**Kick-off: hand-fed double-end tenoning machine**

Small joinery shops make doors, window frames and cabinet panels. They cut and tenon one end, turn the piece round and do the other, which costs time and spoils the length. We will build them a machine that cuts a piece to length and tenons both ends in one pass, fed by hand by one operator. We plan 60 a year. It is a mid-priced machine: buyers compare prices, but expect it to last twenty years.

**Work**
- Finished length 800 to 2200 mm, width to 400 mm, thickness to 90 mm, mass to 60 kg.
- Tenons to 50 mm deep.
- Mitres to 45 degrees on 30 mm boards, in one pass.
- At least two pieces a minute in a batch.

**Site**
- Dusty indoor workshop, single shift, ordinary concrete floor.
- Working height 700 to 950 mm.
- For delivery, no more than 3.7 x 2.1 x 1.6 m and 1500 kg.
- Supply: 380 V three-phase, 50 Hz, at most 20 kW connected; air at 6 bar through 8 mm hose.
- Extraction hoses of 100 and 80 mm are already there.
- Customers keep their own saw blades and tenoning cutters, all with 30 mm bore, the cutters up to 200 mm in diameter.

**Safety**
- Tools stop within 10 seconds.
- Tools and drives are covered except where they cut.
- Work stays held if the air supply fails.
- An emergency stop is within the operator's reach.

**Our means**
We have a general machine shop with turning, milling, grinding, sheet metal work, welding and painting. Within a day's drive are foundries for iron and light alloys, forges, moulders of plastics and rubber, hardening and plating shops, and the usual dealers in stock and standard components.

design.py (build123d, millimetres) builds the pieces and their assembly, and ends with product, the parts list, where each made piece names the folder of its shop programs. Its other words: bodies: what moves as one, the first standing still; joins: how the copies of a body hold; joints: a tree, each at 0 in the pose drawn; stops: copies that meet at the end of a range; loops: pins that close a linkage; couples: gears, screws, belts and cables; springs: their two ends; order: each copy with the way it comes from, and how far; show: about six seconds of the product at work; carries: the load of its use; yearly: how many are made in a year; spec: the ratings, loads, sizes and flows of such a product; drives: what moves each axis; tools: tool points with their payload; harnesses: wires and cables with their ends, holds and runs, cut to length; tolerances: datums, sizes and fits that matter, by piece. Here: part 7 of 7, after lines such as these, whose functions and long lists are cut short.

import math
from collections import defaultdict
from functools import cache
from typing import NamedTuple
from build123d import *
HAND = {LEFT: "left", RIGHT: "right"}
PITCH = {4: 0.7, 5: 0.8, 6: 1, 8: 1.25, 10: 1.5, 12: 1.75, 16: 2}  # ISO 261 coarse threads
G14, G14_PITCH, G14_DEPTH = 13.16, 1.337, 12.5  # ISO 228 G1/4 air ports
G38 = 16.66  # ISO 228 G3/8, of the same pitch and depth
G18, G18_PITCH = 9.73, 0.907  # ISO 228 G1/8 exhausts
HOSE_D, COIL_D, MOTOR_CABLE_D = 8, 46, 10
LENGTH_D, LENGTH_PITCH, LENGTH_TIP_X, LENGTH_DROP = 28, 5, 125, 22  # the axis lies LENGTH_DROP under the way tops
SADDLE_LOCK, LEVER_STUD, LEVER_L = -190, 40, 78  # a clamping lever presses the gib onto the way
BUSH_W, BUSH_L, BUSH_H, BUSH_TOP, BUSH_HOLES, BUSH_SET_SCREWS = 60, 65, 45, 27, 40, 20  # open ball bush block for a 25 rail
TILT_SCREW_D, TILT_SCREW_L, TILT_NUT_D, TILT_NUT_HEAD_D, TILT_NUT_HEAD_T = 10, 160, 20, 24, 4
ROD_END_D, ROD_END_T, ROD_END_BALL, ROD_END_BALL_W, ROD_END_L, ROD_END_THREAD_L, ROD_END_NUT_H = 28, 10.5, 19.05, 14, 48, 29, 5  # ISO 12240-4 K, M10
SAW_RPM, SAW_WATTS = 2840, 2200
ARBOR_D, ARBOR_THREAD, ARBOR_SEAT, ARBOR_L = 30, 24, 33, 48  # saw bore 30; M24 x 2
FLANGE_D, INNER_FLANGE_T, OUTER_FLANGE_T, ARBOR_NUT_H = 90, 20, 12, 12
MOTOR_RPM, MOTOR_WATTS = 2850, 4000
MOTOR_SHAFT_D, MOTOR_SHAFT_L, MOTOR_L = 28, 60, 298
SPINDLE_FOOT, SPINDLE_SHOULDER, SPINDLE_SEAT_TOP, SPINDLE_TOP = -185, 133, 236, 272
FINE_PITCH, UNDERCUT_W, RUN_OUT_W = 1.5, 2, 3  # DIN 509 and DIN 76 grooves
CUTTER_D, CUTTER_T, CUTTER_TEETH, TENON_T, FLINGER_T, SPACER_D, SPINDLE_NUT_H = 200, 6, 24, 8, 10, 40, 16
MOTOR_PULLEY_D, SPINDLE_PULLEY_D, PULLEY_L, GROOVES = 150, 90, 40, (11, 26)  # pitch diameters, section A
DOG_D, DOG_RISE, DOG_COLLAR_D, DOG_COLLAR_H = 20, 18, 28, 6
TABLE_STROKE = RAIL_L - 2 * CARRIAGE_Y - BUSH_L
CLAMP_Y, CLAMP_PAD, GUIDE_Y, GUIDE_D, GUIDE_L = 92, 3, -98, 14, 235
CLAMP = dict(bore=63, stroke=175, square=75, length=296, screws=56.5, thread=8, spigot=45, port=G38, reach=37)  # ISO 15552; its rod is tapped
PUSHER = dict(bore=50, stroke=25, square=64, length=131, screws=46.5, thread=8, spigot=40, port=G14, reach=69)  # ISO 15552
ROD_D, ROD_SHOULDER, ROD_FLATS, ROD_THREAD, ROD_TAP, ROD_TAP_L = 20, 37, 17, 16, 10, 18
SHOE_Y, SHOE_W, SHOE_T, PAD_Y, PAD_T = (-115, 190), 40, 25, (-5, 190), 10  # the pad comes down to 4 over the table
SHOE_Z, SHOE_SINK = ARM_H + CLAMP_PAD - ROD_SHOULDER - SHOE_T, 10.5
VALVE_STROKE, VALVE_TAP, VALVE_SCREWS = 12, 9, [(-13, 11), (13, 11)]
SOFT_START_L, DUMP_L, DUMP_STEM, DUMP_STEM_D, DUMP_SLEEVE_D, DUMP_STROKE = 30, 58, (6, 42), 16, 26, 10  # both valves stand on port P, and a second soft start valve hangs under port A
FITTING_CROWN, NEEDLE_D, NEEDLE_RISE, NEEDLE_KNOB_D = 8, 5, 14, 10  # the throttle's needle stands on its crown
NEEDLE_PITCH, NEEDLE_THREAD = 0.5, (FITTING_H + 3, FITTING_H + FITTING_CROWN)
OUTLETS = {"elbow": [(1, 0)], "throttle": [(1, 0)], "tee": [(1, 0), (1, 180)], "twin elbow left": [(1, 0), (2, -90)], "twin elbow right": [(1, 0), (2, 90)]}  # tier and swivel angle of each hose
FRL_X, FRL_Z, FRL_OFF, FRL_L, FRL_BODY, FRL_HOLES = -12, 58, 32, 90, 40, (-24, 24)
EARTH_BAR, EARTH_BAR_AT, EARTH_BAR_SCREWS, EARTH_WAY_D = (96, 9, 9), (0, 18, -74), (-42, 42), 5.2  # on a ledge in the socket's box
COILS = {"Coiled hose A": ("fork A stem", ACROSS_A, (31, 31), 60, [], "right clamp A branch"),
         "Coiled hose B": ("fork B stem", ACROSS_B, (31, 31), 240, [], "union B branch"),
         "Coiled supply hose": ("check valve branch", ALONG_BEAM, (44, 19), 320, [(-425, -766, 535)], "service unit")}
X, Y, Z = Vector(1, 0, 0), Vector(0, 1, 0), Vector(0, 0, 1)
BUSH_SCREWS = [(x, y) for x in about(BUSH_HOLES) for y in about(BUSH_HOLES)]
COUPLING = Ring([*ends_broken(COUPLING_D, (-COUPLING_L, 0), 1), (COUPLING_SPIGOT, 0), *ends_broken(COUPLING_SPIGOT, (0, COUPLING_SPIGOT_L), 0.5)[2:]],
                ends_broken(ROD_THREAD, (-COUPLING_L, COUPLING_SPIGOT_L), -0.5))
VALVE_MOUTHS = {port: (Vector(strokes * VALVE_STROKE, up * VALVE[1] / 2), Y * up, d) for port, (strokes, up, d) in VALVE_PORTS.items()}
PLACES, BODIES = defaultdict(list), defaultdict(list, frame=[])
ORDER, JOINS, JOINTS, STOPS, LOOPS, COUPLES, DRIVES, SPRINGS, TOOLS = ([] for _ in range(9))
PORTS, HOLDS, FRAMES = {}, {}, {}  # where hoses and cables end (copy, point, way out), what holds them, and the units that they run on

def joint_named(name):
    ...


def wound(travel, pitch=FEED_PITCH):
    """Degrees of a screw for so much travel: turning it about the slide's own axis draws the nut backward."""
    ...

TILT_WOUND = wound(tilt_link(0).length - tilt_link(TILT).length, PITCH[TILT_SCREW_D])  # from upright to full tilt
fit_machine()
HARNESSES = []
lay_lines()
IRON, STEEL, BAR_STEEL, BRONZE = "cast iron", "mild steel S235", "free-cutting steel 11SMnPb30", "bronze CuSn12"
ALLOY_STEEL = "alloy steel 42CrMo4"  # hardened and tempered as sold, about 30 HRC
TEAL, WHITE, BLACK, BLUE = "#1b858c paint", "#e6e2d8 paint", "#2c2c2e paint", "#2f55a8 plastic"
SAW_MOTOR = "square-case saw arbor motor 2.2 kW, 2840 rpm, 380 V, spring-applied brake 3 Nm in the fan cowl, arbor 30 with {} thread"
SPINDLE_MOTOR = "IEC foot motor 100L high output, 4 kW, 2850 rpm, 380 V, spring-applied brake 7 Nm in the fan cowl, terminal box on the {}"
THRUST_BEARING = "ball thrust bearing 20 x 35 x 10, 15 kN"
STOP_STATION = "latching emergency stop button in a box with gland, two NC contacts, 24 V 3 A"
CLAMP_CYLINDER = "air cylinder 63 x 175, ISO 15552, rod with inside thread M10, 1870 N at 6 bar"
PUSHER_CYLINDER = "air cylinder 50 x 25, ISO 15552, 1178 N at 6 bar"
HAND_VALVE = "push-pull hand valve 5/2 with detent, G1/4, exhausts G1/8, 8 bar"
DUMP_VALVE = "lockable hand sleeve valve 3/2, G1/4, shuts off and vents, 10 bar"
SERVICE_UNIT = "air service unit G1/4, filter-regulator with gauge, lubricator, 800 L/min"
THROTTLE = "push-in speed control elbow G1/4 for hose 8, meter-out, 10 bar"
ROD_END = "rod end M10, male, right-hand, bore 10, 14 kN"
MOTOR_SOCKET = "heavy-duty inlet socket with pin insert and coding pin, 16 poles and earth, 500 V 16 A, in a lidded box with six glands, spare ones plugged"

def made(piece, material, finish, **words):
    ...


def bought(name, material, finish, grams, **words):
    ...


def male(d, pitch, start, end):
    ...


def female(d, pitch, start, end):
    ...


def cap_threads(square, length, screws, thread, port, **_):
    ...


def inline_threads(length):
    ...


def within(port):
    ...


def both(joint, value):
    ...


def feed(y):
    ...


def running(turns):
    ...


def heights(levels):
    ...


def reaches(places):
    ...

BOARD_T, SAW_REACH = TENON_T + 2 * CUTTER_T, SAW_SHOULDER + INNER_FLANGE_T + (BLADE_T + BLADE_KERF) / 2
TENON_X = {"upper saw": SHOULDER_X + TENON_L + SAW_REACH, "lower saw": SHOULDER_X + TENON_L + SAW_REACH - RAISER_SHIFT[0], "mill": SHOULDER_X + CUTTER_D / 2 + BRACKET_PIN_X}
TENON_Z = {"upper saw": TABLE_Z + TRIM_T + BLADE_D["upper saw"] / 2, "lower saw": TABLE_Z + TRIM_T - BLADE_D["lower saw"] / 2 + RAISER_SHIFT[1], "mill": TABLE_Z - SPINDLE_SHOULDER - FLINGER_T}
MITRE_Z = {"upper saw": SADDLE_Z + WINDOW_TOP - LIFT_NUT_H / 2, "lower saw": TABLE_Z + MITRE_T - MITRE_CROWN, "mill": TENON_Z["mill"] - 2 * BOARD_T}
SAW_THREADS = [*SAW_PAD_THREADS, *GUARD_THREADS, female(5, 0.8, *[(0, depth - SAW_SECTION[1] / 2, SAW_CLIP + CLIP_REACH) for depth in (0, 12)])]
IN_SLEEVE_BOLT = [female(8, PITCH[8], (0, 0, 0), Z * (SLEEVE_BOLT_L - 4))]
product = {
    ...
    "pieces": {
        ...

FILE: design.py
        **made("Rod coupling", BAR_STEEL, "blackened steel", threads=[female(ROD_THREAD, FINE_PITCH, *[Z * z for z in COUPLING.span()])]),
        **made("Knob guard", STEEL, TEAL),
        **made("Handle bar", ALLOY_STEEL, TEAL),
        **made("Grip", STEEL, "#5f7f82 paint"),
        "Saw motor LH left": bought(SAW_MOTOR.format("LH"), "aluminium", BLACK, 12300, threads=SAW_THREADS),
        "Saw motor LH right": bought(SAW_MOTOR.format("LH"), "aluminium", BLACK, 12300, threads=SAW_THREADS),
        "Saw arbor LH": bought(SAW_MOTOR.format("LH"), "steel C45", "steel", 5500, threads=[male(ARBOR_THREAD, 2, ARBOR_SEAT, ARBOR_L)]),
        "Arbor nut LH": bought("thin hexagon nut ISO 8675 M24 x 2 LH", "steel C45", "blackened steel", 65, threads=[female(ARBOR_THREAD, 2, (0, 0, 0), Z * ARBOR_NUT_H)]),
        "Saw motor RH left": bought(SAW_MOTOR.format("RH"), "aluminium", BLACK, 12300, threads=SAW_THREADS),
        "Saw motor RH right": bought(SAW_MOTOR.format("RH"), "aluminium", BLACK, 12300, threads=SAW_THREADS),
        "Saw arbor RH": bought(SAW_MOTOR.format("RH"), "steel C45", "steel", 5500, threads=[male(ARBOR_THREAD, 2, ARBOR_SEAT, ARBOR_L)]),
        "Arbor nut RH": bought("thin hexagon nut ISO 8675 M24 x 2 RH", "steel C45", "blackened steel", 65, threads=[female(ARBOR_THREAD, 2, (0, 0, 0), Z * ARBOR_NUT_H)]),
        "Upper saw blade": bought("carbide-tipped circular saw blade 255 x 3.2 x 30, 60 teeth, pin holes 2/10/60", "spring steel", "#a59c90 steel", 820),
        "Lower saw blade": bought("carbide-tipped circular saw blade 305 x 3.2 x 30, 60 teeth, pin holes 2/10/60", "spring steel", "#77706a steel", 1200),
        "Disc cutter": bought("carbide-tipped tenoning disc cutter 200 x 6 x 30, 24 teeth", ALLOY_STEEL, "#5d5853 steel", 1000),
        "Spindle motor left": bought(SPINDLE_MOTOR.format("left"), "cast iron", "#565c50 paint", 27500),
        "Motor shaft left": bought(SPINDLE_MOTOR.format("left"), "steel C45", "steel", 8000, threads=[female(10, 1.5, -Z * MOTOR_SHAFT_L, Z * (22 - MOTOR_SHAFT_L))]),
        "Spindle motor right": bought(SPINDLE_MOTOR.format("right"), "cast iron", "#565c50 paint", 27500),
        "Motor shaft right": bought(SPINDLE_MOTOR.format("right"), "steel C45", "steel", 8000, threads=[female(10, 1.5, -Z * MOTOR_SHAFT_L, Z * (22 - MOTOR_SHAFT_L))]),
        "V-belt": bought("raw-edge cogged V-belt AX 43, 13 x 8, inside length 1100", "rubber", "black rubber", 119, flexible=True),
        "Bearing 6208 inner": {"bought": "BEARING 6208"},
        "Bearing 6208 outer": {"bought": "BEARING 6208"},
        "Bearing 6207 inner": {"bought": "BEARING 6207"},
        "Bearing 6207 outer": {"bought": "BEARING 6207"},
        "Thrust bearing shaft side": bought(THRUST_BEARING, "bearing steel 100Cr6", "ground steel", 15),
        "Thrust bearing housing side": bought(THRUST_BEARING, "bearing steel 100Cr6", "ground steel", 24),
        "Lock nut M20": bought("precision lock nut M20 x 1, 32 x 10, radial screws", ALLOY_STEEL, "blackened steel", 36, threads=[female(20, 1, (0, 0, 0), Z * 10)]),
        "Lock nut M35": bought("precision lock nut M35 x 1.5, 52 x 12, radial screws", ALLOY_STEEL, "blackened steel", 103, threads=[female(35, 1.5, (0, 0, 0), Z * 12)]),
        "Lock nut M40": bought("precision lock nut M40 x 1.5, 58 x 14, radial screws", ALLOY_STEEL, "blackened steel", 145, threads=[female(40, 1.5, (0, 0, 0), Z * 14)]),
        "Parallel key": bought("parallel key DIN6885 A 8 x 7 x 32, steel C45", "steel C45", "bright steel", 13),
        "Rod end": bought(ROD_END, "zinc steel", "zinc steel", 37.1, threads=[male(TILT_SCREW_D, PITCH[TILT_SCREW_D], -ROD_END_L, ROD_END_THREAD_L - ROD_END_L)]),
        "Rod end ball": bought(ROD_END, "bearing steel", "chrome", 16.9),
        "Circlip": bought("shaft circlip DIN 471 25 x 1.2, groove 23.9 x 1.3", "spring steel", "blackened spring steel", 1.8, flexible=True),
        "Shim ring": bought("shim ring 16 x 22 x 0.5, steel, DIN 988", "steel strip, cold rolled", "steel", 0.7),
        "Ball knob": bought("ball knob DIN 319 C32, M8, red", "phenolic plastic", "#e0303c plastic", 22, threads=[female(8, 1.25, (0, 0, 0), Z * 14.5)]),
        "Clamping lever": bought("ratchet clamping lever with stud M8 x 40, 78 long, black", "zinc", BLACK, 130, threads=[male(8, PITCH[8], 0, -LEVER_STUD)]),
        "Ball bush block": bought("open linear ball bush block 25 with wipers, 60 x 65 x 45, 980 N", "aluminium", "aluminium", 450, threads=[female(6, 1, (x, y, BUSH_TOP), (x, y, BUSH_TOP - 12)) for x, y in BUSH_SCREWS]),
        "Guide bush": bought("sintered bronze bush 14 x 20 x 14", "sintered bronze", "bronze", 15),
        "Dog ring": {"bought": "ORING 19x2.5"},
        "Way plug": bought("press-in plug for the counterbores of guide rails, M8, 14 x 3.3", "acetal (POM)", "#6a6866 plastic", 0.7),
        "Clamp cylinder barrel": bought(CLAMP_CYLINDER, "aluminium", "anodised aluminium", 1000),
        "Clamp cylinder rod": bought(CLAMP_CYLINDER, "steel C45", "chrome", 950, threads=[female(ROD_TAP, PITCH[ROD_TAP], Z * ROD_SHOULDER, Z * (ROD_SHOULDER - ROD_TAP_L))]),
        "Clamp cylinder caps": bought(CLAMP_CYLINDER, "aluminium", BLACK, 900, threads=cap_threads(**CLAMP)),
        "Clamp cylinder bolt": bought(CLAMP_CYLINDER, STEEL, "zinc steel", 8, threads=IN_SLEEVE_BOLT),
        "Pusher cylinder barrel": bought(PUSHER_CYLINDER, "aluminium", "anodised aluminium", 200),
        "Pusher cylinder rod": bought(PUSHER_CYLINDER, "steel C45", "chrome", 550, threads=[male(ROD_THREAD, 1.5, ROD_SHOULDER, PUSHER["reach"])]),
        "Pusher cylinder caps": bought(PUSHER_CYLINDER, "aluminium", BLACK, 480, threads=cap_threads(**PUSHER)),
        "Pusher cylinder bolt": bought(PUSHER_CYLINDER, STEEL, "zinc steel", 8, threads=IN_SLEEVE_BOLT),
        "Push-in elbow": bought("push-in elbow G1/4 for hose 8, swivelling, blue, 10 bar", "pbt", BLUE, 22, threads=[male(G14, G14_PITCH, 0, -7)]),
        "Push-in throttle": bought(THROTTLE, "pbt", "black plastic", 25, threads=[male(G14, G14_PITCH, 0, -7), female(NEEDLE_D, NEEDLE_PITCH, *[Z * z for z in NEEDLE_THREAD])]),
        "Throttle needle": bought(THROTTLE, "brass C360", "brass", 7, threads=[male(NEEDLE_D, NEEDLE_PITCH, *NEEDLE_THREAD)]),
        **{f"Push-in {kind}": bought("push-in twin elbow G3/8 for two hoses 8, swivelling, blue, 10 bar", "pbt", BLUE, 40, threads=[male(G38, G14_PITCH, 0, -7)]) for kind in OUTLETS if "twin" in kind},
        "Push-in tee": bought("push-in branch tee G3/8 for hose 8, blue, 10 bar", "pbt", BLUE, 33, threads=[male(G38, G14_PITCH, 0, -7)]),
        "Push-in straight": bought("straight push-in connector G1/4 for hose 8, blue, 10 bar", "pbt", BLUE, 20, threads=[male(G14, G14_PITCH, 0, -7)]),
        "Push-in Y": bought("push-in Y connector for hose 8, blue, 10 bar", "pbt", BLUE, 13),
        "Push-in union": bought("push-in union for hose 8, blue, 10 bar", "pbt", BLUE, 8),
        "Check valve": bought("in-line push-in check valve for hose 8, 10 bar", "pbt", BLUE, 10),
        **{piece: bought(f"PU recoil hose 8 x 5, cut to {metres} m, 10 bar", "rubber PU", "black rubber", round(36 * metres), flexible=True, tube=HOSE_D) for piece, metres in zip(COILS, (3.6, 3.6, 3))},
        "Hand valve": bought(HAND_VALVE, "aluminium", "aluminium", 150, threads=[female(d, {G14: G14_PITCH, G18: G18_PITCH}[d], mouth, mouth - out * VALVE_TAP) for mouth, out, d in VALVE_MOUTHS.values()]),
        "Valve spool": bought(HAND_VALVE, "aluminium", "black plastic", 25),
        "Soft start valve": bought("in-line soft start valve G1/4, free return flow, 10 bar", "aluminium", "aluminium", 30, threads=inline_threads(SOFT_START_L)),
        "Dump valve": bought(DUMP_VALVE, "aluminium", "aluminium", 40, threads=inline_threads(DUMP_L)),
        "Dump valve sleeve": bought(DUMP_VALVE, "aluminium", "anodised aluminium", 25),
        "Silencer": bought("sintered exhaust silencer G1/8 with throttle, 10 bar", "brass C360", "brass", 22, threads=[male(G18, G18_PITCH, 0, -6)]),
        "Service unit": bought(SERVICE_UNIT, "aluminium", BLACK, 300, threads=[female(G14, G14_PITCH, (end * FRL_L / 2, -FRL_OFF, 0), (end * (FRL_L / 2 - G14_DEPTH), -FRL_OFF, 0)) for end in (-1, 1)]),
        "Service unit bowl": bought(SERVICE_UNIT, "PC", "#e6dcdc plastic", 25),
        "Service unit lock ring": bought(SERVICE_UNIT, "acetal (POM)", "#e0303c plastic", 5),
        "Gauge case": bought(SERVICE_UNIT, "mild steel", BLACK, 40),
        "Gauge dial": bought(SERVICE_UNIT, "aluminium", "white paint", 5),
        "Motor socket": bought(MOTOR_SOCKET, "aluminium", "grey paint", 640, threads=[female(4, PITCH[4], Vector(EARTH_BAR_AT) + X * x, Vector(EARTH_BAR_AT) + (x, 0, -9)) for x in EARTH_BAR_SCREWS]),
        "Socket lid": bought(MOTOR_SOCKET, "aluminium", "grey paint", 60),
        "Earth bar": bought("brass earth terminal bar 9 x 9, five screw ways for 1.5 to 10 mm2, 63 A", "brass C360", "brass", 60),
        "Twin hose clip": bought("self-adhesive twin clip for two hoses 8", "pa6", "black plastic", 2),
        "Hose clip": bought("self-adhesive clip for hose 8", "pa6", "black plastic", 1),
        "Hose tie": bought("nylon cable tie 3.6 wide on a self-adhesive mount", "pa6", "black plastic", 1.2),
        "Union tie": bought("nylon cable tie 3.6 x 300, 180 N, cut short", "pa6", "black plastic", 1.2, flexible=True),
        "Union clip": bought("self-adhesive clip for 14 mm", "pa6", "black plastic", 2),
        "Cable clip 10": bought("nylon cable clip for 10 mm, screw M5", "pa6", "black plastic", 2),
        "Cable clip 7": bought("nylon cable clip for 7 mm, screw M5", "pa6", "black plastic", 1.5),
        "Stop box": bought(STOP_STATION, "abs", "grey plastic", 80),
        "Stop lid": bought(STOP_STATION, "abs", "yellow plastic", 54),
        "Stop button": bought(STOP_STATION, "pa6", "red plastic", 14),
        "Oiler": bought("press-in ball oiler DIN 3410 F, 8 x 9", "brass C360", "zinc steel", 2),
        "Spring pin": bought("coiled spring pin ISO 8750 6 x 28", "spring steel", "oiled spring steel", 3.9),
        "Dowel": {"bought": "ISO2338 8x30"},
        "Stop pin 32": {"bought": "ISO2338 8x32"},
        "Stop pin 40": {"bought": "ISO2338 8x40"},
        "Stop pin 45": {"bought": "ISO2338 8x45"},
        "Washer pin": bought("coiled spring pin ISO 8750 4 x 12", "spring steel", "oiled spring steel", 0.8),
        "Drive pin": {"bought": "ISO2338 10x20"},
        "Key pin": {"bought": "ISO2338 6x12"},
        "Cap screw M4x10": {"bought": "ISO4762 M4x10"},
        "Cap screw M4x16": {"bought": "ISO4762 M4x16"},
        "Cap screw M4x40": {"bought": "ISO4762 M4x40"},
        "Cap screw M5x12": {"bought": "ISO4762 M5x12"},
        "Cap screw M6x12": {"bought": "ISO4762 M6x12"},
        "Cap screw M6x16": {"bought": "ISO4762 M6x16"},
        "Cap screw M6x20": {"bought": "ISO4762 M6x20"},
        "Cap screw M6x25": {"bought": "ISO4762 M6x25"},
        "Cap screw M6x45": {"bought": "ISO4762 M6x45"},
        "Cap screw M8x20": {"bought": "ISO4762 M8x20"},
        "Cap screw M8x30": {"bought": "ISO4762 M8x30"},
        "Cap screw M8x45": {"bought": "ISO4762 M8x45"},
        "Cap screw M8x100": {"bought": "ISO4762 M8x100"},
        "Cap screw M10x30": {"bought": "ISO4762 M10x30"},
        "Cap screw M12x50": {"bought": "ISO4762 M12x50"},
        "Hex bolt M6x12": {"bought": "ISO4017 M6x12"},
        "Hex bolt M8x16": {"bought": "ISO4017 M8x16"},
        "Hex bolt M8x20": {"bought": "ISO4017 M8x20"},
        "Hex bolt M8x30": {"bought": "ISO4017 M8x30"},
        "Hex bolt M8x40": {"bought": "ISO4017 M8x40"},
        "Hex bolt M8x45": {"bought": "ISO4017 M8x45"},
        "Hex bolt M10x25": {"bought": "ISO4017 M10x25"},
        "Hex bolt M10x30": {"bought": "ISO4017 M10x30"},
        "Hex bolt M10x45": {"bought": "ISO4017 M10x45"},
        "Hex bolt M10x160": {"bought": "ISO4017 M10x160"},
        "Hex bolt M12x35": {"bought": "ISO4017 M12x35", "finish": "blackened steel"},
        "Hex bolt M12x40": {"bought": "ISO4017 M12x40"},
        "Hex bolt M16x45": {"bought": "ISO4017 M16x45"},
        "Hex bolt M16x60": {"bought": "ISO4017 M16x60"},
        "Button screw M5x10": {"bought": "ISO7380 M5x10", "finish": "zinc steel"},
        "Button screw M5x12": {"bought": "ISO7380 M5x12", "finish": "zinc steel"},
        "Lip screw": {"bought": "ISO7380 M5x10", "finish": TEAL},
        "Countersunk screw M10x25": {"bought": "ISO10642 M10x25"},
        "Set screw M8x50": {"bought": "ISO4026 M8x50", "finish": "blackened steel"},
        "Nut M8": {"bought": "ISO4032 M8"},
        "Nut M16": {"bought": "ISO4032 M16"},
        "Self-locking nut M10": {"bought": "ISO7040 M10"},
        "Thin nut M10": {"bought": "ISO4035 M10"},
        "Thin nut M16": {"bought": "ISO4035 M16x1.5"},
        "Earth lock washer": bought("spring lock washer DIN 127 B M6, pressed flat", "spring steel", "zinc steel", 1),
        "Washer M6": {"bought": "ISO7089 M6"},
        "Washer M8": {"bought": "ISO7089 M8"},
        "Large washer M8": bought("large washer ISO 7093 M8, 8.4 x 24 x 2", STEEL, "zinc steel", 6),
        "Washer M10": {"bought": "ISO7089 M10"},
    },
    "bodies": BODIES,
    "joins": JOINS,
    "joints": JOINTS,
    "stops": STOPS,
    "loops": LOOPS,
    "couples": COUPLES,
    "springs": SPRINGS,
    "drives": DRIVES,
    "tools": TOOLS,
    "harnesses": HARNESSES,
    "order": ORDER,
    # These are lined up and bolted; their dowel holes are then drilled and reamed through both, and the pieces marked as a set
    "tolerances": {"together": [pair for hand in HAND.values() for pair in (
        [f"Saddle {hand}", "Column"], [f"Saddle {hand}", f"Rail beam {hand}"], [f"Table top {hand}", f"Clamp arm {hand}"])]},
    "carries": [{"on": [tool["on"] for tool in TOOLS], "newtons": 800}],
    "show": [
        {"move": {**feed(700), **heights(TENON_Z), **reaches(TENON_X), **both("inner dog", DOG_RISE), **both("outer dog", DOG_RISE)}, "seconds": 1},  # pull the tables back, set heads and dogs
        {"move": {"clamp valve": VALVE_STROKE, **both("clamp", SHOE_Z - PAD_T - BOARD_T), **both("pusher", PUSHER["stroke"]), **running(2)}, "seconds": 0.7},
        {"move": {**feed(-480), **running(12)}, "seconds": 2, "steady": True},  # the lower saws trim the ends, the cutters form the tenons
        {"move": {**feed(700), **running(16)}, "seconds": 0.8},
        {"move": {"clamp valve": 0, **both("clamp", 0), **both("pusher", 0), **running(17)}, "seconds": 0.5},
        {"move": {**heights(MITRE_Z), **reaches({"mill": 405})}, "seconds": 0.7},  # at rest: set up for a longer, mitred piece
        {"move": {**both("station screw", wound(100, LENGTH_PITCH)), **both("lower saw tilt screw", TILT_WOUND)}, "seconds": 0.8},
    ],
    "spec": {
        "size": [3320, 1860, 1415],  # 1750 deep without the emergency stops
        "grams": 1150000,
        "volts": 380,
        "watts": 4 * SAW_WATTS + 2 * MOTOR_WATTS,
        "mates": [["Saw arbor LH-1", "saw arbor 30"], ["Saw arbor RH-1", "saw arbor 30"], ["Upper saw blade-1", "saw bore 30"], ["Spindle housing left-1", "IEC 100L base"],
                  ["Motor pulley-1", "keyed hub 28", joint_named("left spindle motor")["at"] - Z * (MOTOR_SHAFT_L / 2), Z],
                  ["Spindle-1", "saw arbor 30", joint_named("left spindle")["at"] + Z * (SPINDLE_SHOULDER + FLINGER_T), Z],
                  ["Spindle-1", "keyed shaft 28"], ["Spindle-1", "shaft seat 6208"], ["Spindle housing left-1", "housing seat 6208"], ["Service unit-1", "G1/4 port"], [PORTS["shop air"][0], "push-in 8"],
                  ["Clamp arm left-1", "ISO mounting 63"], ["Clamp arm left-1", "ISO mounting 50"], ["Clamp cylinder caps-1", "ISO cylinder front 63"]],
        "work": [{"drive": "left clamp", "by": "fluid", "out": "left clamp", "travel": CLAMP["stroke"], "newtons": 1600, "rated": 1870},
                 {"drive": "right table", "by": "arm", "out": "right table", "travel": TABLE_STROKE, "newtons": 100},
                 {"drive": "left spindle motor", "by": "motor", "out": "left spindle", "travel": 360 * MOTOR_PULLEY_D / SPINDLE_PULLEY_D, "newtons": 7200, "rated": 13400}],
        "loads": [{"on": "Pressure shoe-1", "newtons": 1870, "way": Z, "at": FRAMES["left table"].point((0, CLAMP_Y, SHOE_Z))}, {"joint": "left spindle", "newton_metres": 8}, {"in": "Clamp cylinder barrel-1", "bar": 6}],
        "flows": [{"of": "air", "bar": 6, "in": within("shop air"), "out": within("check valve"), "bore": 4},
                  *[{"of": "air", "bar": 6, "in": within("valve P"), "out": within(f"valve {line}"), "open": {"clamp valve": at}, "shut": {"clamp valve": VALVE_STROKE - at}}
                    for line, at in (("A", VALVE_STROKE), ("B", 0))]],
    },
}
